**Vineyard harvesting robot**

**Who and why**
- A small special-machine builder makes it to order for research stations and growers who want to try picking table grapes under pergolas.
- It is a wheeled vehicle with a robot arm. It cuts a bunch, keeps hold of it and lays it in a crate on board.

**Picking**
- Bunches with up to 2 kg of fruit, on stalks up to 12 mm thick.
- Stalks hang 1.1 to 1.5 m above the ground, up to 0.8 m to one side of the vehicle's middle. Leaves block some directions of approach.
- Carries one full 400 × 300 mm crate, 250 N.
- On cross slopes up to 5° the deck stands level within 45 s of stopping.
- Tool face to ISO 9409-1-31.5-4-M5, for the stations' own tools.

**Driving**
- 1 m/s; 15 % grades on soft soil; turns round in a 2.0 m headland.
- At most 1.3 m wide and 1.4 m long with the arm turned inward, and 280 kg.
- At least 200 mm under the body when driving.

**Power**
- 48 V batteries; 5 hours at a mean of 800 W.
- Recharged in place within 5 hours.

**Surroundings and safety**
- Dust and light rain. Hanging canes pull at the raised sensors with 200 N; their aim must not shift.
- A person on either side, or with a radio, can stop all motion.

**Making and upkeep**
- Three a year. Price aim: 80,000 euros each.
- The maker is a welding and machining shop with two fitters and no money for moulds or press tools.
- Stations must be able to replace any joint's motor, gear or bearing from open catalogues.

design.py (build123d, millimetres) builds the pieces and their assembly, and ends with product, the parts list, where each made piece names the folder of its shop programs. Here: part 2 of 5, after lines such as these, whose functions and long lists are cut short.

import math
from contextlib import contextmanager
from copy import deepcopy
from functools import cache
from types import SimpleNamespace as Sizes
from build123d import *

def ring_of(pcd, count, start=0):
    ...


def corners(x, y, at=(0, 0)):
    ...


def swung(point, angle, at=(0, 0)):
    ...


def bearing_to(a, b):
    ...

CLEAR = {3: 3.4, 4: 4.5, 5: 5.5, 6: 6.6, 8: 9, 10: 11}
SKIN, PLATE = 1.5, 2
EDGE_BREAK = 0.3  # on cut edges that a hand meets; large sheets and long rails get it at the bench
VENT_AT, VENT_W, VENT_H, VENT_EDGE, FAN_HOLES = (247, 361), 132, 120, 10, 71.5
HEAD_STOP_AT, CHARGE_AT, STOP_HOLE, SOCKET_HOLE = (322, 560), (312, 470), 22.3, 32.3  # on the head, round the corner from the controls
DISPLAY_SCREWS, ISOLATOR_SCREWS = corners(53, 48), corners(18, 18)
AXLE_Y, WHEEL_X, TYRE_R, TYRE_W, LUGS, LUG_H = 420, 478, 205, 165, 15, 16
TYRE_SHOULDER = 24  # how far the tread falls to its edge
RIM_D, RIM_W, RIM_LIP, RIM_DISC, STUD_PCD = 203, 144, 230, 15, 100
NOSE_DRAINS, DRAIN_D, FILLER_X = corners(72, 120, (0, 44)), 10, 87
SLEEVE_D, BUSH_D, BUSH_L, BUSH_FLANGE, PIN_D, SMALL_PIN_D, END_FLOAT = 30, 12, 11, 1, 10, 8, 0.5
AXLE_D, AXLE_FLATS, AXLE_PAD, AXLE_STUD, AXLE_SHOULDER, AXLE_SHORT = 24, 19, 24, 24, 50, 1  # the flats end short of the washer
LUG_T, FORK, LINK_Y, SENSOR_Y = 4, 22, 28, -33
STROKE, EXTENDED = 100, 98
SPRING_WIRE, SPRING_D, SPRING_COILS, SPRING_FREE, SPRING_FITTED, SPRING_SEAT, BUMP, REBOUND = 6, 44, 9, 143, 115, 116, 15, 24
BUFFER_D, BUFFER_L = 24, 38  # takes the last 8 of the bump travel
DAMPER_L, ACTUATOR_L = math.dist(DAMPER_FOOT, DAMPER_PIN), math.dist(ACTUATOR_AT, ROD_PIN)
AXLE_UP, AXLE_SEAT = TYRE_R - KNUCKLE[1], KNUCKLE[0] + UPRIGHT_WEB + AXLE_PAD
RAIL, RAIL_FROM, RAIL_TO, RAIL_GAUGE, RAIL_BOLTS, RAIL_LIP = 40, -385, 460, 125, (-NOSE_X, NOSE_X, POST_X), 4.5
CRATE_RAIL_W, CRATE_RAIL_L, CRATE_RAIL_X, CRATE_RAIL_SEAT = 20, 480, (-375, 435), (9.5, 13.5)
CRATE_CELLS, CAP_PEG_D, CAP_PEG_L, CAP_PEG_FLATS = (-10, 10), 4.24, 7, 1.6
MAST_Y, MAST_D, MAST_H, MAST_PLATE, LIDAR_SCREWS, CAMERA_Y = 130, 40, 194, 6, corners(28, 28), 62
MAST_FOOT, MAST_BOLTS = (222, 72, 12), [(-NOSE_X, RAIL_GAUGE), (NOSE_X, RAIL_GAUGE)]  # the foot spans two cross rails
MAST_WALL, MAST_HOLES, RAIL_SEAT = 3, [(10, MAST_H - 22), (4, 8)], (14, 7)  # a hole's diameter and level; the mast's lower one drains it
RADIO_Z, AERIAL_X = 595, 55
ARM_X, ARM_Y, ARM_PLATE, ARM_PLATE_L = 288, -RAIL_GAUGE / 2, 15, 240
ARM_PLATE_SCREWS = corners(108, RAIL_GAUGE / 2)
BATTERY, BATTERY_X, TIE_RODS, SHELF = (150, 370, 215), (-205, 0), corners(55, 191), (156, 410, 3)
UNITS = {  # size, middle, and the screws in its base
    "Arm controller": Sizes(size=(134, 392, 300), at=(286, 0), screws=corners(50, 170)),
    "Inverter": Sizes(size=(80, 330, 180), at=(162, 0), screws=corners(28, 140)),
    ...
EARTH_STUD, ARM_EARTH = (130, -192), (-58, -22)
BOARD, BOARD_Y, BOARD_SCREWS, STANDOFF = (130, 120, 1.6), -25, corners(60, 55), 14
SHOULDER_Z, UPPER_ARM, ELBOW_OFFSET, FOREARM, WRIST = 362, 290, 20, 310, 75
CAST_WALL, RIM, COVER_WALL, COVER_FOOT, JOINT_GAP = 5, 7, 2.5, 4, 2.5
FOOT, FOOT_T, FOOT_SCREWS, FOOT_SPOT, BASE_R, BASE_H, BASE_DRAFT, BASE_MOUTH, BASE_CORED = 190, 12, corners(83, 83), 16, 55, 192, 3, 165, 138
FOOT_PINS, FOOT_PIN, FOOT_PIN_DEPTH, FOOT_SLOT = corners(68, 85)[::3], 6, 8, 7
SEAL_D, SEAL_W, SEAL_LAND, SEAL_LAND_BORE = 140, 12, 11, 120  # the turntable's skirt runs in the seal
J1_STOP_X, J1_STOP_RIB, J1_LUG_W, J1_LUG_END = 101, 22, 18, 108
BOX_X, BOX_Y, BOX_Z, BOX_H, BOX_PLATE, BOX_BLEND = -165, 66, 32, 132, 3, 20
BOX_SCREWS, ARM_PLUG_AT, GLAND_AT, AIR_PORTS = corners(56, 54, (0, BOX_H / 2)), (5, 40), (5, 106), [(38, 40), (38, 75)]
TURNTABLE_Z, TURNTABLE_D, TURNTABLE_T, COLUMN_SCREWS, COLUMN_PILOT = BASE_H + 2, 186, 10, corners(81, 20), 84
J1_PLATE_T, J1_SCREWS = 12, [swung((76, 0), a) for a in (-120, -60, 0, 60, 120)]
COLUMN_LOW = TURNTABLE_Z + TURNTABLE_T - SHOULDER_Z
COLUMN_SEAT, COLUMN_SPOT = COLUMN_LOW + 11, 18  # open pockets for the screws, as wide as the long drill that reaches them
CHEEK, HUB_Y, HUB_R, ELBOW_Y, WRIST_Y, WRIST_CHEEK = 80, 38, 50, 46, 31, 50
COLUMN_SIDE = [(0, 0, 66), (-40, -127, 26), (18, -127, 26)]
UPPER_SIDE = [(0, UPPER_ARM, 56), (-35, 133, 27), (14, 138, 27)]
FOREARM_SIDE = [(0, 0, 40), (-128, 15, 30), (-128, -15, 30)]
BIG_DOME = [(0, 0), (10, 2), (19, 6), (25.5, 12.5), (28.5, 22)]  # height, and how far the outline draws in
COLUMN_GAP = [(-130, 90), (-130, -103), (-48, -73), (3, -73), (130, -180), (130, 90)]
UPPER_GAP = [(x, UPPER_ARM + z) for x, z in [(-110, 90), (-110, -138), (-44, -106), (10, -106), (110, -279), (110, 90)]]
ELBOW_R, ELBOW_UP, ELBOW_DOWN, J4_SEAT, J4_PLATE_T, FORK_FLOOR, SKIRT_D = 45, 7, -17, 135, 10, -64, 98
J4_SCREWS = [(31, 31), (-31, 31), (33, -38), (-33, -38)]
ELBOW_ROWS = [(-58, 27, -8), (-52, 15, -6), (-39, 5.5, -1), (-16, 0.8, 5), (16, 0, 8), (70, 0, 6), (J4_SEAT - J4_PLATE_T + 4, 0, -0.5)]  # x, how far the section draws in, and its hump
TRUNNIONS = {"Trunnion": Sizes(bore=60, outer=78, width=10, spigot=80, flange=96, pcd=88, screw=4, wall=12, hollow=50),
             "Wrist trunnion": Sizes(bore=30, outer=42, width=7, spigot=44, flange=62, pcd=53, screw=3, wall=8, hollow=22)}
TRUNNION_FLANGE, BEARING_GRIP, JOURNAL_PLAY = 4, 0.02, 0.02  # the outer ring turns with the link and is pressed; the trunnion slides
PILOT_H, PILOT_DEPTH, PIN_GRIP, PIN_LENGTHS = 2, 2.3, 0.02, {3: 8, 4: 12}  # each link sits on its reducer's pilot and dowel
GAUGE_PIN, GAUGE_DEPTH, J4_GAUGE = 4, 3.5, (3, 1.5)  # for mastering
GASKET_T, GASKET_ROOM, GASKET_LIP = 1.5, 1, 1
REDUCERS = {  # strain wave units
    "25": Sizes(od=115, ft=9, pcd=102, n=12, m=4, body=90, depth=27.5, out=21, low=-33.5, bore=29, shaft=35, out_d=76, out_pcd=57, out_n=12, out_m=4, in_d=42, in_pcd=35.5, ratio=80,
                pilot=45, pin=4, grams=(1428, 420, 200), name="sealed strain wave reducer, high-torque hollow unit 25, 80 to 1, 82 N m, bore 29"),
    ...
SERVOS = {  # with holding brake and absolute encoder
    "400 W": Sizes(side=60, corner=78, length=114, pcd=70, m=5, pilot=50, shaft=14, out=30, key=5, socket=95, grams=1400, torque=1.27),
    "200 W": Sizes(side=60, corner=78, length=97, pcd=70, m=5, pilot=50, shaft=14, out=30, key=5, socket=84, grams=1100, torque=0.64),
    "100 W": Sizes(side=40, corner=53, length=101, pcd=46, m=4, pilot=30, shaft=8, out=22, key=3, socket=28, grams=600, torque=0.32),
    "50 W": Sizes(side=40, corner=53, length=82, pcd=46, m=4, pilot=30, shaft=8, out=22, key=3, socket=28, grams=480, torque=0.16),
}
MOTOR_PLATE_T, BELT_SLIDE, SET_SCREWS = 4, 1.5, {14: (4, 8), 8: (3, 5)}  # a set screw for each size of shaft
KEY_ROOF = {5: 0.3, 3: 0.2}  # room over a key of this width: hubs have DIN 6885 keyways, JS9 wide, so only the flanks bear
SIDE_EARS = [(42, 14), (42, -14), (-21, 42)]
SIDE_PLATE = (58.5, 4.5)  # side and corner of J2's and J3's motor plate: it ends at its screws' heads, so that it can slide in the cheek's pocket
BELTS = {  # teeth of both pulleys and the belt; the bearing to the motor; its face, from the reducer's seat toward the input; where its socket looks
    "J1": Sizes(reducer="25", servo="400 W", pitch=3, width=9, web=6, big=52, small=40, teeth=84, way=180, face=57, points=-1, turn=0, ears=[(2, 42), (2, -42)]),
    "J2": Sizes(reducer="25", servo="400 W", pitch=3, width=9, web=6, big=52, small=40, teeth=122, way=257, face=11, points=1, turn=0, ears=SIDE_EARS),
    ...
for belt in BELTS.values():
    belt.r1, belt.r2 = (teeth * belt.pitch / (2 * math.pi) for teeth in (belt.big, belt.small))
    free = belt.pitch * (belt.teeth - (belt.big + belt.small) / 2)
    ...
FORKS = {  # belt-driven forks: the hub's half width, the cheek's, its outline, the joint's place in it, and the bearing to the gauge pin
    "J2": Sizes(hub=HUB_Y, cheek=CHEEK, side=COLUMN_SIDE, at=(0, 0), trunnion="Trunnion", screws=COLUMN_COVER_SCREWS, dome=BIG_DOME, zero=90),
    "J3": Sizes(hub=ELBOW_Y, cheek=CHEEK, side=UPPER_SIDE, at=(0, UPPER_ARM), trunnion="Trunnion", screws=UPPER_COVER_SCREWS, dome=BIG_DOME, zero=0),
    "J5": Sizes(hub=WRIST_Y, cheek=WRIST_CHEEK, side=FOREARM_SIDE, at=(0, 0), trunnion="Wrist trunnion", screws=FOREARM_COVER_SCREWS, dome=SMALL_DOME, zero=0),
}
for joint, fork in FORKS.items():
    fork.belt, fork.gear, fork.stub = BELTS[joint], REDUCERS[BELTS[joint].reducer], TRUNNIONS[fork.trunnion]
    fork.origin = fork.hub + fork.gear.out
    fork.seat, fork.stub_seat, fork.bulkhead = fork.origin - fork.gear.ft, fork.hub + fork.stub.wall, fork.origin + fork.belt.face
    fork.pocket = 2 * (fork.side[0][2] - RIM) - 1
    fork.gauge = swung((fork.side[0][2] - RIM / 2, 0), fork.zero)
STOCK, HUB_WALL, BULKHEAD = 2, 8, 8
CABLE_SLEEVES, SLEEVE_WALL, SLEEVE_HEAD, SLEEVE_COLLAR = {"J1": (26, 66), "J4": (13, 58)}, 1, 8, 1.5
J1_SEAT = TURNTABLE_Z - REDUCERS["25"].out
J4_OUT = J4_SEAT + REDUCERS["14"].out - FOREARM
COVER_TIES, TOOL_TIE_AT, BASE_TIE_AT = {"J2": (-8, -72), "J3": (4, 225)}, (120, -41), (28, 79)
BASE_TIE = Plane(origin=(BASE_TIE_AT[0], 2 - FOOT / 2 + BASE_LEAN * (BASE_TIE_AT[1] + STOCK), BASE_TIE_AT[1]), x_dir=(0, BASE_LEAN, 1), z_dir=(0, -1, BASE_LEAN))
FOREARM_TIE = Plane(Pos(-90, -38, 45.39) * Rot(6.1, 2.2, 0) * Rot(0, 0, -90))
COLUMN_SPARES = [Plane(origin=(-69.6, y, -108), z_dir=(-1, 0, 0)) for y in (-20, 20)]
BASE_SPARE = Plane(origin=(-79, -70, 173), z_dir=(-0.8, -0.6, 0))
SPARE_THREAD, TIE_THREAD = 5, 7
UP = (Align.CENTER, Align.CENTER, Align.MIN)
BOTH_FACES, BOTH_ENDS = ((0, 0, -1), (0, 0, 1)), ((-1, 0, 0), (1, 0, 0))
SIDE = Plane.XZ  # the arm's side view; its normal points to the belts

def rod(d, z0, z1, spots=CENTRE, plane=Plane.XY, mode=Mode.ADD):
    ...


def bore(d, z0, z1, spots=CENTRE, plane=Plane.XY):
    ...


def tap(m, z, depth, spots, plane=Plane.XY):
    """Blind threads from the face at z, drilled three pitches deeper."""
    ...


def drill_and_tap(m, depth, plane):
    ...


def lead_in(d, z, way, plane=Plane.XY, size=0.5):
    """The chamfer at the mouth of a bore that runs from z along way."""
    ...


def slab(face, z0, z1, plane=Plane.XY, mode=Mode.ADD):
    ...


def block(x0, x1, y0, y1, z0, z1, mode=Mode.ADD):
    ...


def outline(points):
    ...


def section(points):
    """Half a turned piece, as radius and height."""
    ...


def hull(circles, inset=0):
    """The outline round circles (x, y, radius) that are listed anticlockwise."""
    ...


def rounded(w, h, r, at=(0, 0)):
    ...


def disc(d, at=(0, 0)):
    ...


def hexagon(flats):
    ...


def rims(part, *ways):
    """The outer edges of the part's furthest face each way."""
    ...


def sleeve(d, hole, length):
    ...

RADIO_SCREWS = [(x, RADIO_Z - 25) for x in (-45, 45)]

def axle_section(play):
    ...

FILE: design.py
def make_sensor_spacer():
    return sleeve(14, SMALL_PIN_D + 0.1, LINK_Y - FORK / 2 - LUG_T - SENSOR_Y - 4)


def eye(d, wide, z=0):
    rod(d, -wide / 2, wide / 2, [(0, z)], SIDE)


def make_damper_body():
    with BuildPart() as body:
        eye(20, FORK - 2 * END_FLOAT)
        revolve(section([(0, 7), (7, 7), (7, 16), (13, 22), (13, 85), (15, 87), (15, 178), (6.05, 178), (6.05, 40), (0, 40)]), Axis.Z)
        bore(SMALL_PIN_D + 0.06, -FORK, FORK, plane=SIDE)
    return body.part


def make_spring_collar():
    with BuildPart() as collar:
        add(sleeve(SPRING_D + 2, 30, 6))
        bore(5, 0, 6, ring_of(SPRING_D + 2, 6))
    return collar.part


def make_damper_rod():
    seat = SPRING_SEAT + SPRING_FITTED
    with BuildPart() as part:
        eye(22, FORK - 2 * END_FLOAT, DAMPER_L)
        revolve(section([(0, 40 + BUMP), (6, 40 + BUMP), (6, seat - 8), (14, seat - 8), (14, seat), (22.5, seat), (22.5, seat + 4), (10, seat + 8), (10, DAMPER_L - 17), (8, DAMPER_L - 15), (8, DAMPER_L - 7), (0, DAMPER_L - 7)]), Axis.Z)
        bore(SMALL_PIN_D + 0.06, -FORK, FORK, [(0, DAMPER_L)], SIDE)
    return part.part


def make_damper_buffer():
    top, r = SPRING_SEAT + SPRING_FITTED - 8, BUFFER_D / 2
    with BuildPart() as buffer:
        revolve(section([(6, top - BUFFER_L), (r - 3, top - BUFFER_L), (r, top - BUFFER_L / 2), (r, top), (6, top)]), Axis.Z)
    return buffer.part


def make_coil_spring():
    return sleeve(SPRING_D, SPRING_D - 2 * SPRING_WIRE, SPRING_FITTED)


def make_sensor_body():
    with BuildPart() as body:
        eye(16, 7.6, DAMPER_L)
        revolve(section([(3.05, 85), (8, 85), (8, DAMPER_L - 20), (3.5, DAMPER_L - 16), (3.5, DAMPER_L - 6), (0, DAMPER_L - 6), (0, 190), (3.05, 190)]), Axis.Z)
        bore(SMALL_PIN_D + 0.06, -5, 5, [(0, DAMPER_L)], SIDE)
    return body.part


def make_sensor_rod():
    with BuildPart() as part:
        eye(16, 7.6)
        rod(6, 6, 150)
        bore(SMALL_PIN_D + 0.06, -5, 5, plane=SIDE)
    return part.part


def make_actuator_body():
    """Along z from the rear pin; the motor lies toward -x."""
    mouth = ACTUATOR_L - EXTENDED - 17
    with BuildPart() as body:
        slab(rounded(82, 42, 15, (-20, 0)), 15, 68)
        fillet(body.edges().group_by(Axis.Z)[0], 4)
        slab(rounded(84, 44, 16, (-20, 0)), 44, 46)
        slab(rounded(38, 32, 8), 68, mouth)
        rod(38, 68, 158, [(-40, 0)])
        rod(14, 158, 162, [(-40, 0)])
        eye(20, FORK - 2 * END_FLOAT)
        block(-10, 10, END_FLOAT - FORK / 2, FORK / 2 - END_FLOAT, 0, 16)
        bore(20.1, 70, mouth)
        bore(SMALL_PIN_D + 0.06, -FORK, FORK, plane=SIDE)
    return body.part


def make_actuator_rod():
    with BuildPart() as part:
        rod(20, 70 + EXTENDED, ACTUATOR_L - 4)
        eye(22, FORK - 2 * END_FLOAT, ACTUATOR_L)
        bore(SMALL_PIN_D + 0.06, -FORK, FORK, [(0, ACTUATOR_L)], SIDE)
    return part.part


# Wheel: z points outward from the tyre's middle

MOTOR_FACE, MOTOR_D = -68, 150


def make_hub_stator():
    seat, shoulder = AXLE_SEAT - WHEEL_X, AXLE_SHOULDER / 2
    neck = seat - AXLE_PAD
    with BuildPart() as stator:
        revolve(section([(0, seat), (shoulder, seat), (shoulder, seat + 4), (20, seat + 9), (20, MOTOR_FACE + 10), (66, MOTOR_FACE + 10), (66, -22), (10, -22), (10, 4), (0, 4)]), Axis.Z)
        slab(axle_section(0), neck + AXLE_SHORT, seat)
        rod(16, neck - AXLE_STUD, neck + AXLE_SHORT)
    return stator.part


def make_hub_shell():
    with BuildPart() as shell:
        r = MOTOR_D / 2
        revolve(section([(20.05, MOTOR_FACE - 24), (29, MOTOR_FACE - 24), (33, MOTOR_FACE - 8), (60, MOTOR_FACE - 3), (62, MOTOR_FACE), (r, MOTOR_FACE), (r, RIM_DISC - 6), (r - 6, RIM_DISC), (30, RIM_DISC), (30, RIM_DISC + 14), (24, RIM_DISC + 20),
                         (0, RIM_DISC + 20), (0, 4.3), (10.05, 4.3), (10.05, -21), (67, -21), (67, MOTOR_FACE + 9.7), (20.05, MOTOR_FACE + 9.7)]), Axis.Z)
        rod(8, MOTOR_FACE - 3, MOTOR_FACE, ring_of(2 * r - 12, 6, 15))
        for angle in range(0, 360, 60):  # ribs on the bearing's boss
            slab(outline([(26, MOTOR_FACE - 22), (32, MOTOR_FACE - 22), (44, MOTOR_FACE - 4), (26, MOTOR_FACE - 4)]), -2, 2, SIDE.rotated((0, 0, angle)))
        rod(10, RIM_DISC, RIM_DISC + 20, ring_of(STUD_PCD, 4, 45))
    return shell.part


def make_rim():
    r, lip, w = RIM_D / 2, RIM_LIP / 2, RIM_W / 2
    half = [(r - 12, 18), (r, 34), (r, w - 6), (lip - 2, w - 6), (lip, w - 3), (lip - 1, w), (lip - 4, w), (r + 1, w - 3), (r - 3, w - 7), (r - 3, 35), (r - 15, 19)]
    with BuildPart() as rim:
        revolve(section(half + [(x, -z) for x, z in half[::-1]]), Axis.Z)
        revolve(section([(30.2, RIM_DISC), (72, RIM_DISC), (78, RIM_DISC - 7), (r - 14, RIM_DISC - 7), (r - 14, RIM_DISC - 3), (80, RIM_DISC - 3), (74, RIM_DISC + 4), (30.2, RIM_DISC + 4)]), Axis.Z)
        bore(CLEAR[10], RIM_DISC, RIM_DISC + 4, ring_of(STUD_PCD, 4, 45))
        rod(8, 26, 56, [(r - 9, 0)])  # valve
    return rim.part


def make_tyre():
    bead, lip, w, crown = RIM_D / 2, RIM_LIP / 2, TYRE_W / 2, TYRE_R - LUG_H
    seat = RIM_W / 2 - 6
    with BuildPart() as tread:
        with BuildSketch(Plane.XZ):
            with BuildLine():
                top = ThreePointArc((TYRE_R - TYRE_SHOULDER, -w), (TYRE_R, 0), (TYRE_R - TYRE_SHOULDER, w))
                Polyline(top @ 1, (crown - 28, w - 4), (crown - 5, 30), (crown - 5, -30), (crown - 28, 4 - w), top @ 0)
            make_face()
        revolve(axis=Axis.Z)
        slab(outline([(44, -8), (28, -8), (-12, 34), (-44, w + 2), (-24, w + 2), (4, 40)]), 120, TYRE_R + 5, Plane.YZ, Mode.INTERSECT)
    lugs = [tread.part, mirror(tread.part, Plane.XY).rotate(Axis.Z, 180 / LUGS)]
    with BuildPart() as tyre:
        with BuildSketch(Plane.XZ):
            with BuildLine():
                for inset in (0, 8):
                    ThreePointArc((crown - 12 - inset, inset - w + 14), (crown - inset, 0), (crown - 12 - inset, w - 14 - inset))
                    for s in (-1, 1):
                        ThreePointArc((crown - 12 - inset, s * (w - 14 - inset)), (148, s * (w - 1 - inset)), (lip, s * (seat - inset)))
                for s in (-1, 1):
                    Polyline((lip, s * seat), (bead, s * seat), (bead, s * (seat - 8)), (lip, s * (seat - 8)))
            make_face()
        revolve(axis=Axis.Z)
        add([deepcopy(lug).rotate(Axis.Z, 360 * k / LUGS) for k in range(LUGS) for lug in lugs])
    return tyre.part


# On the deck


def slot_profile(wide, high, cells, slot, lip, room, depth, core):
    """An aluminium profile of square cells, with a T-slot in each outer face."""
    cell = wide
    with BuildSketch() as profile:
        RectangleRounded(wide, high, cell / 12)
        for y in cells:
            with Locations((0, y)):
                Circle(core / 2, mode=Mode.SUBTRACT)
            for angle in (0, 90, 180, 270):
                if len(cells) == 1 or angle % 180 == 0 or (angle == 90) == (y > 0):
                    out = cell / 2
                    half = [(out, slot / 2), (out - lip, slot / 2), (out - lip, room / 2), (out - lip - 0.3 * (depth - lip), room / 2), (out - depth, 0.6 * slot)]
                    add(outline([swung(p, angle, (0, y)) for p in half + [(u, -v) for u, v in half[::-1]]]), mode=Mode.SUBTRACT)
    return profile.sketch


def deck_profile():
    return slot_profile(RAIL, RAIL, (0,), 8, RAIL_LIP, 20, 12.25, 6.8)


def crate_profile():
    return slot_profile(CRATE_RAIL_W, RAIL, CRATE_CELLS, 5, 1.8, 11, 6.1, 4.2)


def make_deck_rail():
    with BuildPart() as rail:
        slab(deck_profile(), RAIL_FROM, RAIL_TO, Plane.YZ)
        chamfer(rims(rail, *BOTH_ENDS), EDGE_BREAK)
        spots = [(x, 0) for x in RAIL_BOLTS]
        bore(CLEAR[8], -RAIL / 2, RAIL / 2, spots)
        bore(*RAIL_SEAT, RAIL / 2, spots)
    return rail.part


CRATE_RAIL_SCREWS = [(-RAIL_GAUGE / 2, 0), (RAIL_GAUGE / 2, 0)]


def make_crate_rail():
    with BuildPart() as rail:
        slab(crate_profile(), -CRATE_RAIL_L / 2, CRATE_RAIL_L / 2, Plane.YZ)
        bore(CLEAR[5], -RAIL / 2, RAIL / 2, CRATE_RAIL_SCREWS)
        bore(*CRATE_RAIL_SEAT, RAIL / 2, CRATE_RAIL_SCREWS)
    return rail.part


def make_rail_cap():
    """One peg is round; the other is flatted, so that it grips across the profile and lets the distance of the bores vary."""
    first, second = ((0, y) for y in CRATE_CELLS)
    with BuildPart() as cap:
        slab(rounded(CRATE_RAIL_W, RAIL, 1.6), 0, 3)
        rod(CAP_PEG_D, -CAP_PEG_L, 0, [first])
        slab(disc(CAP_PEG_D, second) & rounded(CRATE_RAIL_W, CAP_PEG_FLATS, 0.5, second), -CAP_PEG_L, 0)
        chamfer(cap.edges().group_by(Axis.Z)[0].filter_by(GeomType.CIRCLE), 0.5)
    return cap.part


def make_mast_tube():
    with BuildPart() as tube:
        add(sleeve(MAST_D, MAST_D - 2 * MAST_WALL, MAST_H))
        for d, z in MAST_HOLES:
            bore(d, MAST_D / 2 - 5, MAST_D / 2, [(0, z)], SIDE)
    return tube.part


def make_mast_foot():
    with BuildPart() as foot:
        slab(rounded(*MAST_FOOT[:2], 8), 0, MAST_FOOT[2])
        bore(CLEAR[8], 0, MAST_FOOT[2], [(x, y - MAST_Y) for x, y in MAST_BOLTS])
    return foot.part


CAMERA_SCREWS = [(x, CAMERA_Y) for x in (-40, 40)]


def make_mast_head():
    with BuildPart() as head:
        slab(rounded(110, 130, 6, (0, 12)), 0, MAST_PLATE)
        bore(CLEAR[4], 0, MAST_PLATE, LIDAR_SCREWS + CAMERA_SCREWS)
    return head.part


def make_lidar_body():
    with BuildPart() as body:
        slab(rounded(84, 84, 12), 0, 12)
        revolve(section([(0, 12), (38, 12), (38, 38), (35, 38), (35, 66), (39, 66), (39, 84), (26, 84), (26, 78), (0, 78)]), Axis.Z)
        for low, high in ((12, 36), (68, 90)):
            with Locations((0, 0, (low + high) / 2)), PolarLocations(38, 24):
                Box(11, 3, high - low)
        rod(14, 30, 58, [(0, 24)], SIDE)
        bore(4, 0, 8, LIDAR_SCREWS)
    return body.part


def make_lidar_window():
    return sleeve(82, 70, 28)


def make_stereo_camera():
    with BuildPart() as camera:
        slab(rounded(175, 30, 10, (0, -15)), -16, 16, SIDE)
        bore(18, -16, -14, [(-60, -15), (60, -15)], SIDE)
        bore(4, -8, 0, [(x, 0) for x, _ in CAMERA_SCREWS])
    return camera.part


def make_radio():
    """On the tail's centre panel, with z pointing away from it."""
    with BuildPart() as radio:
        slab(rounded(170, 90, 5), 4, 30)
        slab(rounded(110, 56, 5, (0, -17)), 0, 4)
        bore(4, 0, 8, [(x, z - RADIO_Z) for x, z in RADIO_SCREWS])
        rod(13, -82, -44, [(-60, 19), (76, 19)], SIDE)
        for root, tip in (((-60, 73), (-305, 44)), ((-80, -31), (-300, -35)), ((76, 75), (330, 42))):  # whip aerials
            along = Vector(*tip) - Vector(*root)
            rod(9, 0, along.length, plane=Plane(origin=(*root, 19), z_dir=along))
        bore(6, -45, -37, [(AERIAL_X, 17)], SIDE)
    return radio.part


def make_loop_aerial():
    with BuildPart() as aerial:
        rod(6, -7, 0)
        rod(22, 0, 42)
        for turn, r in ((-35, 72), (55, 66)):
            with Locations(Pos(0, 0, 34 + r) * Rot(0, 0, turn) * Rot(90, 0, 0)):
                Torus(r, 3.5)
    return aerial.part


def make_arm_plate():
    with BuildPart() as plate:
        slab(rounded(ARM_PLATE_L, FOOT, 8), 0, ARM_PLATE)
        bore(CLEAR[8], 0, ARM_PLATE, ARM_PLATE_SCREWS)
        bore(8, 0, ARM_PLATE, FOOT_SCREWS)
        bore(FOOT_PIN - PIN_GRIP, 0, ARM_PLATE, FOOT_PINS)
        bore(DRAIN_D, 0, ARM_PLATE, [BELTS["J1"].motor])  # under the first motor
    return plate.part


# Electrical units, as sold


def make_unit(name, m, fins=0):
    """A case with threads in its base, a terminal strip on top, and cooling fins if it has any."""
    (wide, long, high), screws = UNITS[name].size, UNITS[name].screws
    with BuildPart() as case:
        slab(rounded(wide, long, 4), 0, high - 10)
        block(-0.35 * wide, 0.35 * wide, -long / 2 + 4, -long / 2 + 16, high - 10, high)
        for k in range(fins):
            x = wide * ((k + 0.5) / fins - 0.5) * 0.9
            block(x - 1, x + 1, -long / 2 + 26, long / 2 - 5, high - 10, high - 2)
        bore(m, 0, 12, screws)
    return case.part


def make_battery():
    wide, long, high = BATTERY
    with BuildPart() as battery:
        slab(rounded(wide, long, 8), 0, high)
        for y in (-long / 2 + 10, long / 2 - 10):  # cast-in handles
            block(-35, 35, y - 10, y + 10, high - 55, high - 30, Mode.SUBTRACT)
        block(-24, 24, long / 2, long / 2 + 19, high - 95, high - 75)  # plug
        block(-11, 11, long / 2, long / 2 + 16, high - 75, high - 59)  # its fuse
        slab(rounded(wide - 16, long - 16, 4), high - 5.5, high, mode=Mode.SUBTRACT)  # sunk lid
    return battery.part


def make_lift_board():
    with BuildPart() as board:
        with BuildSketch():
            Rectangle(*BOARD[:2])
            with Locations(*BOARD_SCREWS):
                Circle(1.6, mode=Mode.SUBTRACT)
        extrude(amount=BOARD[2])
    return board.part


def make_threaded_rod(length):
    with BuildPart() as part:
        rod(6, -length, 0)
    return part.part


LUG_SEAT, LUG_BARREL = 1, Plane(origin=(8.5, 0, 2.5), z_dir=(1, 0, 1))


def make_ring_lug():
    with BuildPart() as lug:
        rod(10, 0, LUG_SEAT)
        block(0, 11.5, -2.5, 2.5, 0, LUG_SEAT)
        rod(5.5, 0, 10, plane=LUG_BARREL)
        bore(5.3, 0, LUG_SEAT)
    return lug.part


def make_fan():
    with BuildPart() as fan:
        slab(rounded(80, 80, 5), 0, 25)
        bore(76, 2, 25)
        slab(disc(76) - outline(corners(40, 2)[:2] + corners(40, 2)[:1:-1]) - disc(32), 0, 2, mode=Mode.SUBTRACT)
        rod(32, 2, 22)
        for k in range(7):
            with Locations(Rot(0, 0, 360 * k / 7) * Pos(25, 0, 13) * Rot(40, 0, 0)):
                Box(21, 20, 1)
        bore(4, 0, 25, corners(FAN_HOLES / 2, FAN_HOLES / 2))
    return fan.part


def make_display():
    with BuildPart() as display:
        slab(rounded(122, 113, 3), 0, 8)
        slab(rounded(95, 85, 2), -24, 0)
        slab(rounded(62, 88, 1, (18, 0)), 7.4, 8, mode=Mode.SUBTRACT)
        rod(9, 8, 13, [(-32, 14), (-32, -14)])
        bore(3, 0, 6, DISPLAY_SCREWS)
    return display.part


def make_snap_in(wide, high, deep, proud):
    """A meter or switch whose barbs catch behind the panel."""
    with BuildPart() as case:
        slab(rounded(wide + 4, high + 4, 1.5), 0, 2.5)
        slab(outline([(-wide / 2 + 3, 2.5), (wide / 2 - 3, 2.5), (wide / 2 - 3, 2.5 + proud), (-wide / 2 + 3, 3)]), 3 - high / 2, high / 2 - 3, SIDE)
        block(-wide / 2, wide / 2, -high / 2, high / 2, -deep, 0)
        for s in (-1, 1):
            slab(outline([(s * wide / 2, -SKIN), (s * (wide / 2 + 0.7), -SKIN), (s * wide / 2, -SKIN - 6)]), -4, 4, SIDE)
            block(s * (wide / 2 - 2.2), s * (wide / 2 - 1), -high / 2, high / 2, -deep, -0.5, Mode.SUBTRACT)
    return case.part


def make_button(d, head, high):
    with BuildPart() as button:
        revolve(section([(0, -28), (d / 2 - 1, -28), (d / 2 - 1, -14), (d / 2, -14), (d / 2, 0), (d / 2 + 3, 0), (d / 2 + 3, 2), (d / 2 - 1, 3), (d / 2 - 1, high / 2 + 1), (head / 2, high / 2 + 1.5), (head / 2 - 1, high), (0, high + 1)]), Axis.Z)
    return button.part


def make_isolator_body():
    with BuildPart() as body:
        slab(rounded(66, 66, 6), 0, 14)
        rod(58, 14, 22)
        rod(29, -50, 0)
        bore(4, 0, 9, ISOLATOR_SCREWS)
        bore(12, 14, 22)
        bore(18, 10, 14)
    return body.part


def make_isolator_knob():
    with BuildPart() as knob:
        rod(18, 10, 14)
        rod(12, 14, 22)
        rod(52, 22, 28)
        slab(rounded(16, 56, 6), 28, 46)
    return knob.part


# Arm: bought drive parts. A reducer's output looks along +z from its seat.


def make_reducer_housing(size):
    g = REDUCERS[size]
    with BuildPart() as case:
        rod(g.body - 0.02, -g.depth, g.out - 1)
        chamfer(case.edges().filter_by(GeomType.CIRCLE), 0.8)
        rod(g.od, 0, g.ft)
        bore(g.m + 0.5, 0, g.ft, ring_of(g.pcd, g.n, 180 / g.n))
        bore(g.out_d + 0.1, 2, g.out)
        bore(g.shaft + 0.1, -g.depth, 2)
    return case.part


def make_reducer_output(size):
    g = REDUCERS[size]
    with BuildPart() as output:
        rod(g.out_d, 2.3, g.out)
        rod(g.pilot - 0.02, g.out, g.out + PILOT_H)
        chamfer([*output.edges().group_by(Axis.Z)[0], *output.edges().group_by(Axis.Z)[-1]], 0.5)
        bore(g.out_m, g.out - 1.5 * g.out_m - 1, g.out, ring_of(g.out_pcd, g.out_n, 180 / g.out_n))
        bore(g.pin, g.out - g.pin - 2, g.out, output_pin(g))
        bore(g.shaft + 0.9, 2, g.out + PILOT_H)
    return output.part


def make_reducer_input(size):
    g = REDUCERS[size]
    with BuildPart() as shaft:
        rod(g.shaft, g.low, g.out - 1)
        rod(g.in_d, g.low, -g.depth - 0.4)
        bore(3, g.low, g.low + 4.5, ring_of(g.in_pcd, 3))
        slab(Rot(0, 0, 180) * hub_bore(SERVOS["50 W"]) if size == "short" else disc(g.bore), g.low, g.out, mode=Mode.SUBTRACT)
    return shaft.part


def keyed(d, key, play=0):
    return disc(d) + outline([(0, -key / 2 - play), (d / 2 + 0.4 * key + play, -key / 2 - play), (d / 2 + 0.4 * key + play, key / 2 + play), (0, key / 2 + play)])


def key_top(s):
    return s.shaft / 2 + 0.4 * s.key


def keyway_top(s):
    return key_top(s) + KEY_ROOF[s.key]


def hub_bore(s):
    """The bore and keyway of a hub on a servo's shaft."""
    return disc(s.shaft + 0.02) + outline([(0, -s.key / 2), (keyway_top(s), -s.key / 2), (keyway_top(s), s.key / 2), (0, s.key / 2)])


def servo_section(s):
    return rounded(s.side, s.side, 1) & disc(s.corner)

def make_servo_case(size):
    """Flange on z = 0; behind it the stator, the brake and the encoder's cap; a sunk socket looks along x."""
    s = SERVOS[size]
    with BuildPart() as case:
        slab(servo_section(s), -10, 0)
        slab(rounded(s.side - 1, s.side - 1, s.side / 5), 20 - s.length, -10)
        slab(rounded(s.side, s.side, s.side / 5), 20 - s.length, 48 - s.length)
        rod(s.side - 6, -s.length, 20 - s.length)
        rod(s.pilot - 0.04, 0, 2.5)
        bore(s.shaft + 0.1, -6, 3)
        bore(0.5 * s.side + 0.6, 52 - s.length, -6)
        bore(s.m, -9, 0, ring_of(s.pcd, 4, 45))
        block(s.side / 2 - 4.5, s.side / 2, -8, 8, -s.socket - 8, 8 - s.socket)
        block(s.side / 2 - 2, s.side / 2, -6.5, 6.5, -s.socket - 6.5, 6.5 - s.socket, Mode.SUBTRACT)
    return case.part


def make_servo_rotor(size):
    s = SERVOS[size]
    with BuildPart() as rotor:
        rod(0.5 * s.side, 52.3 - s.length, -6.3)
        rod(s.shaft, -6.3, s.out)
        slab(keyed(s.shaft, s.key), s.out - 14, s.out)
    return rotor.part


def toothed(belt, teeth):
    r = teeth * belt.pitch / (2 * math.pi)
    with BuildSketch() as rim:
        Circle(r - belt.land)
        with PolarLocations(r - belt.land - 0.1 * belt.pitch, teeth):
            Circle(0.3 * belt.pitch, mode=Mode.SUBTRACT)
    return rim.sketch


def make_input_pulley(joint):
    """z runs from the reducer's input end, away from it."""
    belt = BELTS[joint]
    g = REDUCERS[belt.reducer]
    with BuildPart() as pulley:
        slab(toothed(belt, belt.big), g.low + g.depth + 1, belt.web)
        bore(g.in_d + 0.02, -10, 0)
        bore(g.bore, 0, belt.web)
        bore(CLEAR[3], 0, belt.web, ring_of(g.in_pcd, 3))
    return pulley.part


def make_motor_pulley(joint):
    belt = BELTS[joint]
    s, half = SERVOS[belt.servo], belt.width / 2 + 0.5
    with BuildPart() as pulley:
        slab(toothed(belt, belt.small), -half, half)
        for side in (-1, 1):
            rod(2 * belt.r2 + belt.pitch, side * half, side * (half + 0.8))
        slab(hub_bore(s), -half - 1, half + 1, mode=Mode.SUBTRACT)
        bore(SET_SCREWS[s.shaft][0], 0, belt.r2, plane=Plane.YZ)
    return pulley.part


def belt_teeth(belt):
    """Each tooth's place on the pitch line, from where the belt leaves the big pulley; and both pulleys' phases."""
    span, start = belt.centres * math.cos(math.radians(belt.lean)), 90 - belt.lean
    big, small = math.radians(180 + 2 * belt.lean) * belt.r1, math.radians(180 - 2 * belt.lean) * belt.r2
    inward, spots, phase = belt.land + 0.1 * belt.pitch, [], None
    for k in range(belt.teeth):
        s = k * belt.pitch
        if s < big:
            spots.append(swung((belt.r1 - inward, 0), start + math.degrees(s / belt.r1)))
        elif s < big + span:
            spots.append(swung((belt.r1 - inward, s - big), -start))
        elif s < big + span + small:
            angle = math.degrees((s - big - span) / belt.r2) - start
            phase = angle if phase is None else phase
            spots.append(swung((belt.r2 - inward, 0), angle, (belt.centres, 0)))
        else:
            spots.append(swung((belt.r2 - inward, s - big - span - small), start, (belt.centres, 0)))
    return spots, start, phase


def make_belt(joint):
    belt = BELTS[joint]
    wheels = [(0, 0, belt.r1), (belt.centres, 0, belt.r2)]
    with BuildPart() as part:
        with BuildSketch():
            add(hull(wheels, -0.27 * belt.pitch))
            add(hull(wheels, belt.land - 0.01), mode=Mode.SUBTRACT)
            with Locations(*belt_teeth(belt)[0]):
                Circle(0.27 * belt.pitch)
        extrude(amount=belt.width / 2, both=True)
    return part.part


def make_bearing_ring(size, outer):
    t = TRUNNIONS[size]
    ring = 0.3 * (t.outer - t.bore)
    race = (t.width / 4, 3 * t.width / 4)
    with BuildPart() as part:
        if outer:
            rod(t.outer, 0, t.width)
            bore(t.outer - ring, 0, t.width)
            rod(t.outer - ring, 0.5, t.width - 0.5)  # seals
            bore(t.bore + ring + 0.1, 0, t.width)
            slab(disc(t.bore + ring + 1) - disc(t.bore + ring / 2 + 0.1), race[0] + 0.05, race[1] - 0.05)
        else:
            add(sleeve(t.bore + ring, t.bore, t.width))
            slab(disc(t.outer) - disc(t.bore + ring / 2), *race, mode=Mode.SUBTRACT)
    return part.part


def make_shaft_seal():
    """Its closed face is z = 0, and its lip is drawn into the skirt that it presses on."""
    r, out = SEAL_D / 2, BASE_MOUTH / 2 + 0.04
    with BuildPart() as seal:
        revolve(section([(r + 2, 0), (r + 2, -2), (r - 0.2, -5), (r + 2, -7), (r + 4, -7), (r + 4, -2.5), (out - 3, -2.5), (out - 3, -SEAL_W), (out - 0.8, -SEAL_W), (out, 1 - SEAL_W), (out, 0)]), Axis.Z)
    return seal.part


# Arm: made pieces


def make_motor_plate(joint):
    belt = BELTS[joint]
    s = SERVOS[belt.servo]
    side, corner = SIDE_PLATE if belt.ears == SIDE_EARS else (s.side, s.m)
    with BuildPart() as plate:
        with BuildSketch():
            RectangleRounded(side, side, corner)
            for ear in belt.ears:
                root = (math.copysign(min(abs(ear[0]), s.side / 2 - 6), ear[0]), math.copysign(min(abs(ear[1]), s.side / 2 - 6), ear[1]))
                add(hull([(*root, 1.5 * s.m), (*ear, 1.5 * s.m)]))
            Circle(s.pilot / 2 + 0.1, mode=Mode.SUBTRACT)
            with PolarLocations(s.pcd / 2, 4, 45):
                Circle(CLEAR[s.m] / 2, mode=Mode.SUBTRACT)
            with Locations(*belt.ears):
                SlotCenterToCenter(2 * BELT_SLIDE, CLEAR[s.m], rotation=belt.way, mode=Mode.SUBTRACT)
        extrude(amount=MOTOR_PLATE_T)
    return plate.part


def make_trunnion(size):
    """z = 0 is its seat on the cheek; the journal points to -z."""
    t = TRUNNIONS[size]
    neck, end, r = -t.wall + 2.5, -t.wall - t.width, (t.bore - JOURNAL_PLAY) / 2
    with BuildPart() as trunnion:
        revolve(section([(t.hollow / 2, end), (r - 0.6, end), (r, end + 0.6), (r, -t.wall), (r + 2, -t.wall), (r + 2, neck), (t.spigot / 2 - 0.52, neck), (t.spigot / 2 - 0.02, neck + 0.5), (t.spigot / 2 - 0.02, 0),
                         (t.flange / 2, 0), (t.flange / 2, TRUNNION_FLANGE), (t.hollow / 2 + 1.5, TRUNNION_FLANGE), (t.hollow / 2, TRUNNION_FLANGE - 1.5)]), Axis.Z)
        bore(CLEAR[t.screw], 0, TRUNNION_FLANGE, ring_of(t.pcd, 4, 45))
        bore(t.screw, 0, TRUNNION_FLANGE, ring_of(t.pcd, 2))  # jacking threads
    return trunnion.part


def make_motor_post(joint):
    belt = BELTS[joint]
    m = SERVOS[belt.servo].m
    return sleeve(2 * m, CLEAR[m], belt.face - MOTOR_PLATE_T - (J1_PLATE_T if joint == "J1" else J4_PLATE_T))


def flowing(circles, rows, plane=SIDE):
    """A smooth solid through outlines: each row is a level, an inset, and how far each circle drops."""
    return Solid.make_loft([(plane.offset(level) * hull([(x, z - drop, r) for (x, z, r), drop in zip(circles, drops[0] if drops else [0] * 3)], inset)).outer_wire() for level, inset, *drops in rows])


def both_sides(half):
    return half + mirror(half, SIDE)


def fork_room(fork):
    """The cored pockets under both covers, the bores, and the motor's window, as cast."""
    g, far, motor = fork.gear, fork.cheek + 20, swung(fork.belt.motor, 0, fork.at)
    side = SERVOS[fork.belt.servo].side + 5
    with BuildPart() as room:
        slab(hull(fork.side, RIM + 2.5), fork.bulkhead + STOCK, far, SIDE)
        rod(fork.pocket - 2 * STOCK - 1, fork.seat + STOCK, fork.bulkhead + STOCK + 1, [fork.at], SIDE)
        rod(g.body - 2 * STOCK - 1, fork.hub, fork.seat + STOCK + 1, [fork.at], SIDE)
        slab(rounded(side, side, side / 5, motor), fork.bulkhead - BULKHEAD - 1, fork.bulkhead + STOCK + 1, SIDE)
        if fork.bulkhead - BULKHEAD > fork.hub + JOINT_GAP + CAST_WALL + 6:
            slab(hull(fork.side, RIM) - disc(fork.pocket + 2 * RIM + 2, fork.at), fork.hub + JOINT_GAP + CAST_WALL + 1, fork.bulkhead - BULKHEAD, SIDE)
        slab(hull(fork.side, RIM + 2.5), -far, -fork.stub_seat - STOCK, SIDE)
        rod(fork.stub.spigot - 2 * STOCK - 1, -fork.stub_seat - STOCK - 1, -fork.hub, [fork.at], SIDE)
    return room.part.solids()


def machine_fork(fork):
    g, t, at = fork.gear, fork.stub, [fork.at]
    centred = SIDE.shift_origin(SIDE.from_local_coords(fork.at))
    for way in (-1, 1):
        slab(rounded(400, 900, 1), way * fork.cheek, way * (fork.cheek + 10), SIDE, Mode.SUBTRACT)
        tap(3, way * fork.cheek, -way * 7.5, fork.screws, SIDE)
    slab(hull(fork.side, RIM), fork.bulkhead, fork.cheek, SIDE, Mode.SUBTRACT)
    bore(fork.pocket, fork.seat, fork.bulkhead, at, SIDE)
    bore(g.body, fork.hub, fork.seat, at, SIDE)
    lead_in(g.body, fork.seat, -1, centred)
    bore(g.m, fork.hub, fork.seat, ring_of(g.pcd, g.n, 180 / g.n), centred)
    bore(SERVOS[fork.belt.servo].m, fork.bulkhead - BULKHEAD - 0.5, fork.bulkhead, fork.belt.screws, centred)
    bore(fork.pocket, -fork.cheek, -fork.stub_seat, at, SIDE)
    bore(t.spigot, -fork.stub_seat, -fork.hub, at, SIDE)
    lead_in(t.spigot, -fork.stub_seat, 1, centred)
    bore(t.screw, -fork.stub_seat, -fork.hub, ring_of(t.pcd, 4, 45), centred)
    bore(GAUGE_PIN, -fork.cheek, -fork.hub, [fork.gauge], centred)  # with the cable cover off, a pin through here finds the link's zero


def output_screws(g):
    return ring_of(g.out_pcd, g.out_n, 180 / g.out_n)[::2 if g.out_d < 45 else 1]


def output_pin(g, hand=1):
    return [(-hand * g.out_pcd / 2, 0)]


def hub_wall(fork):
    return fork.hub - (HUB_WALL if fork.hub > WRIST_Y else 4)


def hub_opening(fork):
    return fork.stub.outer - (7 if fork.hub > WRIST_Y else 4)


def machine_hub(fork):
    """The link between the cheeks: on one side it is centred, pinned and screwed to the reducer, on the other it holds the bearing."""
    t = fork.stub
    for way in (-1, 1):
        bore(2 * HUB_R, way * fork.hub, way * (fork.hub + 5), plane=SIDE)
    bore(hub_opening(fork), -fork.hub, hub_wall(fork), plane=SIDE)
    bore(t.outer - BEARING_GRIP, -fork.hub, t.width - fork.hub + 0.2, plane=SIDE)
    lead_in(t.outer - BEARING_GRIP, -fork.hub, 1, SIDE)
    bore(CLEAR[fork.gear.out_m], hub_wall(fork), fork.hub, output_screws(fork.gear), SIDE)
    bore(fork.gear.pilot, fork.hub - PILOT_DEPTH, fork.hub, plane=SIDE)
    lead_in(fork.gear.pilot, fork.hub, -1, SIDE)
    bore(fork.gear.pin - PIN_GRIP, hub_wall(fork), fork.hub, output_pin(fork.gear), SIDE)
    bore(GAUGE_PIN, -fork.hub, GAUGE_DEPTH - fork.hub, [fork.gauge], SIDE)


def hub_pads(fork):
    with BuildPart() as pads:
        for turn in (90, -90):
            with Locations(Rot(turn, 0, 0)):
                Cone(45.2, 44, fork.hub + STOCK, align=UP)
    return pads.part


def gap_outline(points, corner):
    with BuildSketch() as side:
        add(outline(points))
        for k, spot in enumerate(points):
            fillet(side.vertices().sort_by_distance((*spot, 0))[0], 6 if k in (2, 3) else corner + 4)
    return side.sketch


def fork_gap(points, half, corner):
    """The room between two cheeks, with a round in each corner."""
    with BuildPart() as gap:
        slab(gap_outline(points, corner), -half, half, SIDE)
        fillet([e for face in gap.faces().filter_by(Axis.Y) for e in face.edges()], corner)
    return gap.part


def widened(gap, wall):
    return Face(outline(gap).outer_wire().offset_2d(wall, kind=Kind.INTERSECTION))


def below(gap, wall):
    """What lies under a fork's floor and its wall."""
    return outline([(-200, -300), (200, -300), (200, 500), (-200, 500)]) - widened(gap, wall)


BOX_FACE = Plane.YZ.shift_origin((0, 0, BOX_Z))


def box_plan(lean):
    """The connector box from above; its sides flare into the body."""
    back, side, root = BOX_X - STOCK - lean, BOX_Y + lean, -100
    with BuildSketch() as plan:
        with BuildLine():
            for s in (-1, 1):
                flare = JernArc((root, s * side), (1, 0), BOX_BLEND, s * 40)
                Polyline(flare @ 1, (-60, s * (side + BOX_BLEND / 2)), (-60, 0))
                Polyline(flare @ 0, (back, s * side), (back, 0))
        make_face()
    return plan.sketch


@cache
def base_skin():
    low, top = -STOCK, BASE_H + STOCK
    with BuildPart() as skin:
        loft([Plane.XY.offset(low) * rounded(FOOT - 4, FOOT - 4, BASE_R), Plane.XY.offset(top) * rounded(FOOT - 4 - 2 * BASE_DRAFT, FOOT - 4 - 2 * BASE_DRAFT, BASE_R - BASE_DRAFT)])
        loft([Plane.XY.offset(z) * box_plan(lean) for z, lean in ((BOX_Z, 2.6), (BOX_Z + BOX_H, 0))])
        loft([Plane.XY.offset(low) * rounded(FOOT + 0.6, FOOT + 0.6, 12.3), Plane.XY.offset(FOOT_T + 1) * rounded(FOOT - 0.4, FOOT - 0.4, 11.8)])
        loft([Plane.XY.offset(z) * rounded(40 + 2 * lean, 84 + 2 * lean, 8, (-78, 0)) for z, lean in ((low, 0.6), (BOX_Z + 1, 0))])  # room for the first motor
        loft([Plane.XY.offset(z) * rounded(2 * J1_STOP_RIB + 2 * lean, J1_STOP_RIB + 2 * lean, 9 + lean, (J1_STOP_X + 9 - J1_STOP_RIB, 0)) for z, lean in ((low, BASE_DRAFT), (top, 0))])
    return skin.part


@cache
def base_core():
    ledge = J1_SEAT - J1_PLATE_T
    with BuildPart() as core:
        loft([Plane.XY.offset(z) * rounded(FOOT - 14 - 2 * lean, FOOT - 14 - 2 * lean, BASE_R - CAST_WALL - lean) for z, lean in ((-22, -0.4), (ledge - 16, 2.2))])
        slab(rounded(60, 72, 6, (-62, 0)), -22, BOX_Z + 20)
        rod(BASE_CORED, ledge - 17, BASE_H + 22)  # the ring above is left thick, to feed the ledge
        slab(disc(BASE_MOUTH + 1) & rounded(60, 200, 1, (-76, 0)), ledge - 17, ledge + STOCK)
        window = rounded(2 * (BOX_Y - CAST_WALL), BOX_H - 2 * CAST_WALL - 2, 6, (0, BOX_H / 2))
        slab(window, BOX_X + 18, -55, BOX_FACE)
        slab(window - [rounded(30, 30, 8, (1.16 * y, z + math.copysign(9, z - BOX_H / 2))) for y, z in BOX_SCREWS], BOX_X - 24, BOX_X + 19, BOX_FACE)
    return core.part


def foot_slot(inset=0):
    """A round hole places the base on one dowel; this slot points at it, and only clocks the base on the other."""
    ends = [swung((side * (FOOT_SLOT - FOOT_PIN) / 2, 0), bearing_to(*FOOT_PINS), FOOT_PINS[1]) for side in (-1, 1)]
    return hull([(*end, FOOT_PIN / 2) for end in ends], inset)


def make_base():
    ledge = J1_SEAT - J1_PLATE_T
    with BuildPart() as base:
        add(base_skin())
        add(base_core(), mode=Mode.SUBTRACT)
        block(BOX_X, 200, -200, 200, 0, BASE_H, Mode.INTERSECT)
        bore(BASE_MOUTH, ledge, BASE_H)
        lead_in(BASE_MOUTH, BASE_H, -1, size=1)
        tap(6, ledge, -10.5, J1_SCREWS)
        tap(8, BASE_H, -14, [(J1_STOP_X, 0)])
        bore(FOOT_SPOT, FOOT_T, FOOT_T + 5, FOOT_SCREWS)
        bore(FOOT_PIN, 0, FOOT_PIN_DEPTH, FOOT_PINS[:1])
        bore(FOOT_PIN - 0.2, 0, FOOT_PIN_DEPTH + 1, FOOT_PINS[:1])
        slab(foot_slot(), 0, FOOT_PIN_DEPTH, mode=Mode.SUBTRACT)
        bore(4, -2 * CAST_WALL, 1, plane=BASE_TIE)
        drill_and_tap(6, 2 * SPARE_THREAD, BASE_SPARE)
        bore(CLEAR[8], 0, FOOT_T, FOOT_SCREWS)
        tap(4, BOX_X, 9, BOX_SCREWS, BOX_FACE)
    return base.part


def make_connector_plate():
    with BuildPart() as plate:
        slab(rounded(2 * BOX_Y, BOX_H, 4, (0, BOX_H / 2)), 0, BOX_PLATE)
        bore(CLEAR[4], 0, BOX_PLATE, BOX_SCREWS)
        for d, spots in ((SOCKET_HOLE, [ARM_PLUG_AT]), (16.3, [GLAND_AT]), (10.3, AIR_PORTS)):
            bore(d, 0, BOX_PLATE, spots)
    return plate.part


def make_bulkhead_fitting(d, body, high, hole, insert=0):
    """A plug with its contact insert, a gland or an air coupling, that a nut holds in a plate."""
    with BuildPart() as fitting:
        rod(d, -12, 0)
        slab(hexagon(body), 0, 5)
        revolve(section([(0, 5), (body / 2 - 1, 5), (body / 2 - 1, 0.7 * high), (hole / 2 + 1.5, high), (0, high)]), Axis.Z)
        bore(hole, insert - 12, high)
    return fitting.part


def make_j1_plate():
    g = REDUCERS["25"]
    with BuildPart() as plate:
        r, hole = BASE_MOUTH / 2 - 0.03, g.body / 2
        revolve(section([(hole, 1.5 - J1_PLATE_T), (hole + 1.5, -J1_PLATE_T), (r - 0.5, -J1_PLATE_T), (r, 0.5 - J1_PLATE_T), (r, 0), (hole + 0.5, 0), (hole, -0.5)]), Axis.Z)
        bore(g.m, -J1_PLATE_T, 0, ring_of(g.pcd, g.n, 180 / g.n))
        bore(5, -J1_PLATE_T, 0, [*BELTS["J1"].screws, ARM_EARTH])
        bore(CLEAR[6], -J1_PLATE_T, 0, J1_SCREWS)
    return plate.part


def turntable_plan():
    """A lug at the back meets the screw on the base's front just past each end of the range; the first axis is mastered there."""
    with BuildSketch() as plan:
        Circle(TURNTABLE_D / 2)
        add(rounded(30, J1_LUG_W, 3, (15 - J1_LUG_END, 0)))
        fillet([v for v in plan.vertices() if abs(v.Y) > 1 and abs(math.hypot(v.X, v.Y) - TURNTABLE_D / 2) < 0.01], 7)
    return plan.sketch.face()


def make_turntable():
    g, pilot, hole, land, top = REDUCERS["25"], COLUMN_PILOT / 2 - 0.03, CABLE_SLEEVES["J1"][0] / 2, SEAL_D / 2, TURNTABLE_T + 3
    with BuildPart() as table:
        slab(turntable_plan(), 0, TURNTABLE_T)
        chamfer(rims(table, (0, 0, 1)), EDGE_BREAK)
        revolve(section([(0, TURNTABLE_T), (pilot, TURNTABLE_T), (pilot, top - 0.5), (pilot - 0.5, top), (0, top)]), Axis.Z)
        revolve(section([(SEAL_LAND_BORE / 2, 0), (SEAL_LAND_BORE / 2, -SEAL_LAND), (land - 0.8, -SEAL_LAND), (land, 2 - SEAL_LAND), (land, 0)]), Axis.Z)
        bore(2 * hole, 0, top)
        lead_in(2 * hole, top, -1)
        bore(g.pilot, 0, PILOT_DEPTH)
        lead_in(g.pilot, 0, 1)
        bore(g.pin - PIN_GRIP, 0, top, output_pin(g))
        bore(CLEAR[g.out_m], 0, top, output_screws(g))
        bore(8, TURNTABLE_T - 1.5, top, output_screws(g))
        bore(6, 0, TURNTABLE_T, COLUMN_SCREWS)
    return table.part


def make_cable_sleeve(joint):
    """Lines a spinning hollow shaft; its head is bonded into the link, up to the collar."""
    d, length = CABLE_SLEEVES[joint]
    with BuildPart() as part:
        r, top = d / 2, SLEEVE_HEAD + SLEEVE_COLLAR
        revolve(section([(r - SLEEVE_WALL, -length), (r - 0.2, -length), (r - 0.2, -0.5), (r - 0.02, 0), (r - 0.02, SLEEVE_HEAD), (r + SLEEVE_COLLAR, SLEEVE_HEAD), (r + SLEEVE_COLLAR, top),
                         (r - SLEEVE_WALL + 0.5, top), (r - SLEEVE_WALL, top - 0.5)]), Axis.Z)
    return part.part


@cache
def column_skin():
    low = COLUMN_LOW - STOCK - 1.5
    with BuildPart() as skin:
        with BuildSketch(Plane.XZ):
            with BuildLine():
                dome = ThreePointArc((TURNTABLE_D / 2 - 2, COLUMN_LOW + 8), (80, COLUMN_LOW + 34), (52, COLUMN_LOW + 52))
                Polyline(dome @ 1, (0, COLUMN_LOW + 52), (0, low), (TURNTABLE_D / 2 - 2, low), dome @ 0)
            make_face()
        revolve(axis=Axis.Z)
        slab(outline([(0, low), (CHEEK + STOCK, low + 1.5), (CHEEK + STOCK, 0), (-CHEEK - STOCK, 0), (-CHEEK - STOCK, low + 1.5)]), -100, 100, Plane.YZ, Mode.INTERSECT)
        add(both_sides(flowing(COLUMN_SIDE, [(0, -4), (40, -3), (65, -1.5), (CHEEK + STOCK, 0.2)])))
    return skin.part


@cache
def column_core():
    fork = FORKS["J2"]
    with BuildPart() as core:
        add(fork_gap(COLUMN_GAP, HUB_Y + JOINT_GAP, 8))
        slab(hull(COLUMN_SIDE, CAST_WALL) & below(COLUMN_GAP, CAST_WALL), -60, fork.bulkhead - BULKHEAD, SIDE)
        for spare in COLUMN_SPARES:
            bore(12, -SPARE_THREAD - 6, 0, plane=spare)
        rod(COLUMN_PILOT - 2 * STOCK - 1, COLUMN_LOW - 22, COLUMN_LOW + 22)
        add(fork_room(fork))
    return core.part


def make_column():
    with BuildPart() as column:
        add(column_skin())
        add(column_core(), mode=Mode.SUBTRACT)
        machine_fork(FORKS["J2"])
        block(-100, 100, -100, 100, COLUMN_LOW - 5, COLUMN_LOW, Mode.SUBTRACT)
        bore(COLUMN_PILOT, COLUMN_LOW, COLUMN_LOW + 4)
        lead_in(COLUMN_PILOT, COLUMN_LOW, 1)
        bore(CLEAR[6], COLUMN_LOW, COLUMN_SEAT, COLUMN_SCREWS)
        bore(COLUMN_SPOT, COLUMN_SEAT, 0, COLUMN_SCREWS)
        for spare in COLUMN_SPARES:
            drill_and_tap(4, SPARE_THREAD, spare)
    return column.part


UPPER_WAIST = [(0, 0, HUB_R - 1), (-11, 150, 51)]
BAY_FLOOR, BAY_DROPS, BAY_SWELL = 28, (0, 19, 16), 2  # half the width of the level floor, and how far the outline drops and swells there
BAY_ROOF, BAY_RISE = 38, 26  # half the width of the level roof, and how far it rises to each side


@cache
def upper_arm_skin():
    with BuildPart() as skin:
        add(both_sides(flowing(UPPER_SIDE, [(0, -4.5, (0, 22, 22)), (25, -3.8, (0, 21, 20)), (42, -3, (0, 15, 12)), (58, -2, (0, 6, 4.5)), (CHEEK + STOCK, 0.2, (0, 0, 0))])))
        add(both_sides(flowing(UPPER_WAIST, [(0, -1.5), (18, -0.8), (29, 0.6), (34.5, 2.6), (HUB_Y - 1, 4)])))
        add(hub_pads(FORKS["J2"]))
    return skin.part


def upper_arm_bay():
    """The third motor's room. It follows the shoulders down into the waist, and rises behind the rounds of the fork, so that the walls stay even."""
    half = FORKS["J3"].bulkhead - BULKHEAD
    dropped = [(x, z - drop, r + BAY_SWELL) for (x, z, r), drop in zip(UPPER_SIDE, BAY_DROPS)]
    with BuildPart() as bay:
        loft([SIDE.offset(y) * hull(circles, CAST_WALL - 1) for y, circles in ((-half, UPPER_SIDE), (-BAY_FLOOR, dropped), (BAY_FLOOR, dropped), (half, UPPER_SIDE))], ruled=True)
        roof = [(-half, CAST_WALL - BAY_RISE), (-BAY_ROOF, CAST_WALL), (BAY_ROOF, CAST_WALL), (half, CAST_WALL - BAY_RISE)]
        loft([SIDE.offset(y) * widened(UPPER_GAP, wall) for y, wall in roof], ruled=True, mode=Mode.SUBTRACT)
    return bay.part


@cache
def upper_arm_core():
    fork, hub = FORKS["J3"], FORKS["J2"]
    with BuildPart() as core:
        slab(hull(UPPER_WAIST, CAST_WALL + 1) & below(UPPER_GAP, CAST_WALL), 6 - HUB_Y, HUB_Y - 6, SIDE)
        for low, high in ((hub_wall(hub) - STOCK, HUB_Y), (-HUB_Y, 13 - HUB_Y)):
            bore(88, low, high, plane=SIDE)
        rod(hub_opening(hub) - 2 * STOCK, -HUB_Y - 22, 0, plane=SIDE)
        add(upper_arm_bay())
        add(fork_gap(UPPER_GAP, ELBOW_Y + JOINT_GAP, 26))
        add(fork_room(fork))
    return core.part


def make_upper_arm():
    with BuildPart() as arm:
        add(upper_arm_skin())
        add(upper_arm_core(), mode=Mode.SUBTRACT)
        machine_fork(FORKS["J3"])
        machine_hub(FORKS["J2"])
    return arm.part


def elbow_section(inset, hump=0):
    return hull([(0, ELBOW_OFFSET + ELBOW_UP + hump, ELBOW_R), (0, ELBOW_OFFSET + ELBOW_DOWN, ELBOW_R)], inset)


def elbow_body(wall):
    shifts = (wall + 0.5 * (wall > 0), 0.6 * wall, 0.2 * wall, 0, 0, 0, 0)
    sections = [Plane.YZ.offset(x + shift) * elbow_section(inset + wall * (0.6 if k == 0 else 1), hump) for k, ((x, inset, hump), shift) in enumerate(zip(ELBOW_ROWS, shifts))]
    with BuildPart() as body:
        loft(sections[:5])
        loft(sections[4:])
    return body.part


@cache
def elbow_skin():
    with BuildPart() as skin:
        add(elbow_body(0))
        rear, front = ELBOW_ROWS[0][0] + 0.1, J4_SEAT - J4_PLATE_T + STOCK + 1
        slab(outline([(rear, 0), (rear + 2, -60), (front - 1.3, -60), (front, 0), (front - 1.3, 60), (rear + 2, 60)]), -100, 100, mode=Mode.INTERSECT)  # draft on both ends
        add(hub_pads(FORKS["J3"]))
    return skin.part


@cache
def elbow_core():
    fork, front = FORKS["J3"], J4_SEAT - J4_PLATE_T
    with BuildPart() as core:
        add(elbow_body(4.5))
        slab(elbow_section(4.5, ELBOW_ROWS[-1][2]), ELBOW_ROWS[-1][0], front + 24, Plane.YZ)
        bore(12, front - 20, front + 5, [(y, ELBOW_OFFSET + z) for y, z in J4_SCREWS], Plane.YZ)
        for low, high in ((hub_wall(fork) - STOCK, ELBOW_Y), (-ELBOW_Y, 13 - ELBOW_Y)):
            bore(86, low, high, plane=SIDE)
        rod(hub_opening(fork) - 2 * STOCK, -ELBOW_Y - 22, hub_wall(fork) - STOCK, plane=SIDE)
    return core.part


def make_elbow():
    front = J4_SEAT - J4_PLATE_T
    with BuildPart() as elbow:
        add(elbow_skin())
        add(elbow_core(), mode=Mode.SUBTRACT)
        block(front, front + 10, -100, 100, -100, 100, Mode.SUBTRACT)
        machine_hub(FORKS["J3"])
        tap(4, front, -12, [(y, ELBOW_OFFSET + z) for y, z in J4_SCREWS], Plane.YZ)
    return elbow.part


def gauge_slot(low):
    """Under the fourth axis, in both the plate and the forearm's skirt: a key that enters both finds zero, and they drain the skirt."""
    return hull([(0, 1 - SKIRT_BORE / 2, J4_GAUGE[0] / 2), (0, low - J4_GAUGE[0], J4_GAUGE[0] / 2)])


def make_j4_plate():
    g = REDUCERS["14"]
    with BuildPart() as plate:
        slab(Pos(0, -ELBOW_OFFSET) * elbow_section(0), -J4_PLATE_T, 0)
        bore(g.body, -J4_PLATE_T, 0)
        lead_in(g.body, 0, -1)
        bore(g.m, -J4_PLATE_T, 0, ring_of(g.pcd, g.n, 180 / g.n))
        bore(4, -J4_PLATE_T, 0, BELTS["J4"].screws)
        bore(CLEAR[4], -J4_PLATE_T, 0, J4_SCREWS)
        bore(8, -4.5, 0, J4_SCREWS)
        slab(gauge_slot(ELBOW_DOWN - ELBOW_R), -J4_GAUGE[1], 0, mode=Mode.SUBTRACT)
    return plate.part


SKIRT_END, SKIRT_BORE, FOREARM_WALL = J4_SEAT + 1 - FOREARM, 82, J4_OUT + HUB_WALL
FOREARM_SEAT = rounded(24, 64, 10.5, (FOREARM_WALL + 12, 0))


@cache
def forearm_skin():
    end = SKIRT_END - STOCK
    with BuildPart() as skin:
        revolve(outline([(end - 2, 0), (end - 2, SKIRT_D / 2), (J4_OUT - 4, SKIRT_D / 2 - 1), (J4_OUT + 34, 41), (J4_OUT + 34, 0)]), Axis.X)
        slab(outline([(end - 1.2, 0), (end, -60), (0, -60), (0, 60), (end, 60)]), -60, 60, mode=Mode.INTERSECT)  # draft on the skirt's end
        add(both_sides(flowing(FOREARM_SIDE, [(0, -4), (22, -3.2), (40, -1.6), (WRIST_CHEEK + STOCK, 0.2)])))
    return skin.part


@cache
def forearm_core():
    fork, gap = FORKS["J5"], WRIST_Y + JOINT_GAP
    with BuildPart() as core:
        slab(hull(FOREARM_SIDE, CAST_WALL - 1) & rounded(FORK_FLOOR - CAST_WALL - FOREARM_WALL - STOCK, 200, 1, ((FORK_FLOOR - CAST_WALL + FOREARM_WALL + STOCK) / 2, 0)), -42, fork.bulkhead - BULKHEAD, SIDE)
        block(FORK_FLOOR, 64, -gap, gap, -68, 68)
        rod(44, FORK_FLOOR - CAST_WALL - 1, FORK_FLOOR + 1, plane=Plane.YZ)  # for the driver
        add(fork_room(fork))
    return core.part


def make_forearm():
    g = REDUCERS["14"]
    with BuildPart() as forearm:
        add(forearm_skin())
        add(forearm_core(), mode=Mode.SUBTRACT)
        machine_fork(FORKS["J5"])
        slab(FOREARM_SEAT, -WRIST_CHEEK, 22, SIDE, Mode.SUBTRACT)
        block(SKIRT_END - 10, SKIRT_END, -100, 100, -100, 100, Mode.SUBTRACT)
        bore(SKIRT_BORE, SKIRT_END, J4_OUT, plane=Plane.YZ)
        bore(CABLE_SLEEVES["J4"][0], J4_OUT, FOREARM_WALL, plane=Plane.YZ)
        bore(CLEAR[g.out_m], J4_OUT, FOREARM_WALL, output_screws(g), Plane.YZ)
        bore(g.pilot, J4_OUT, J4_OUT + PILOT_DEPTH, plane=Plane.YZ)
        lead_in(g.pilot, J4_OUT, 1, Plane.YZ)
        bore(g.pin - PIN_GRIP, J4_OUT, FOREARM_WALL, output_pin(g, -1), Plane.YZ)
        slab(gauge_slot(-SKIRT_D / 2), SKIRT_END, SKIRT_END + J4_GAUGE[1], Plane.YZ, Mode.SUBTRACT)
        drill_and_tap(4, TIE_THREAD, FOREARM_TIE)
    return forearm.part


@cache
def make_cover(joint, hand=1):
    """A domed shell on a foot ring, with a sunk seat for each screw; hand -1 is the cable side's."""
    fork = FORKS[joint]
    if hand < 0:
        return mirror(make_cover(joint), Plane.XY)
    top = fork.dome[-1][0]
    with BuildPart() as room:
        add(flowing(fork.side, [(min(h, top - COVER_WALL) - 0.4 * COVER_WALL * (0 < k < 4) * k / 3, inset + COVER_WALL) for k, (h, inset) in enumerate(fork.dome)], Plane.XY))
        slab(rounded(400, 900, 1), -1, COVER_FOOT, mode=Mode.SUBTRACT)
        slab(hull(fork.side, RIM), -1, COVER_FOOT)
        bore(11, -1, top, fork.screws)
    with BuildPart() as cover:
        add(flowing(fork.side, fork.dome, Plane.XY))
        add(room.part, mode=Mode.SUBTRACT)
        bore(CLEAR[3], 0, COVER_FOOT, fork.screws)
        bore(7.6, COVER_FOOT, top, fork.screws)
        slab(hull(fork.side, GASKET_LIP), 0, GASKET_ROOM, mode=Mode.SUBTRACT)
    return cover.part


def make_clip_cover(joint):
    with BuildPart() as cover:
        add(make_cover(joint))
        bore(CLEAR[4], 0, BIG_DOME[-1][0], [COVER_TIES[joint]])
    return cover.part


def make_gasket(joint):  # squeezed by a third when the cover's lip meets the casting
    fork = FORKS[joint]
    with BuildPart() as gasket:
        slab(hull(fork.side, GASKET_LIP) - hull(fork.side, RIM), 0, GASKET_T)
        bore(CLEAR[3], 0, GASKET_T, fork.screws)
    return gasket.part


J6_SERVO = SERVOS["50 W"]
WRIST_SCREWS, J6_MOTOR_SCREWS = corners(24, 24), ring_of(J6_SERVO.pcd, 4, 45)
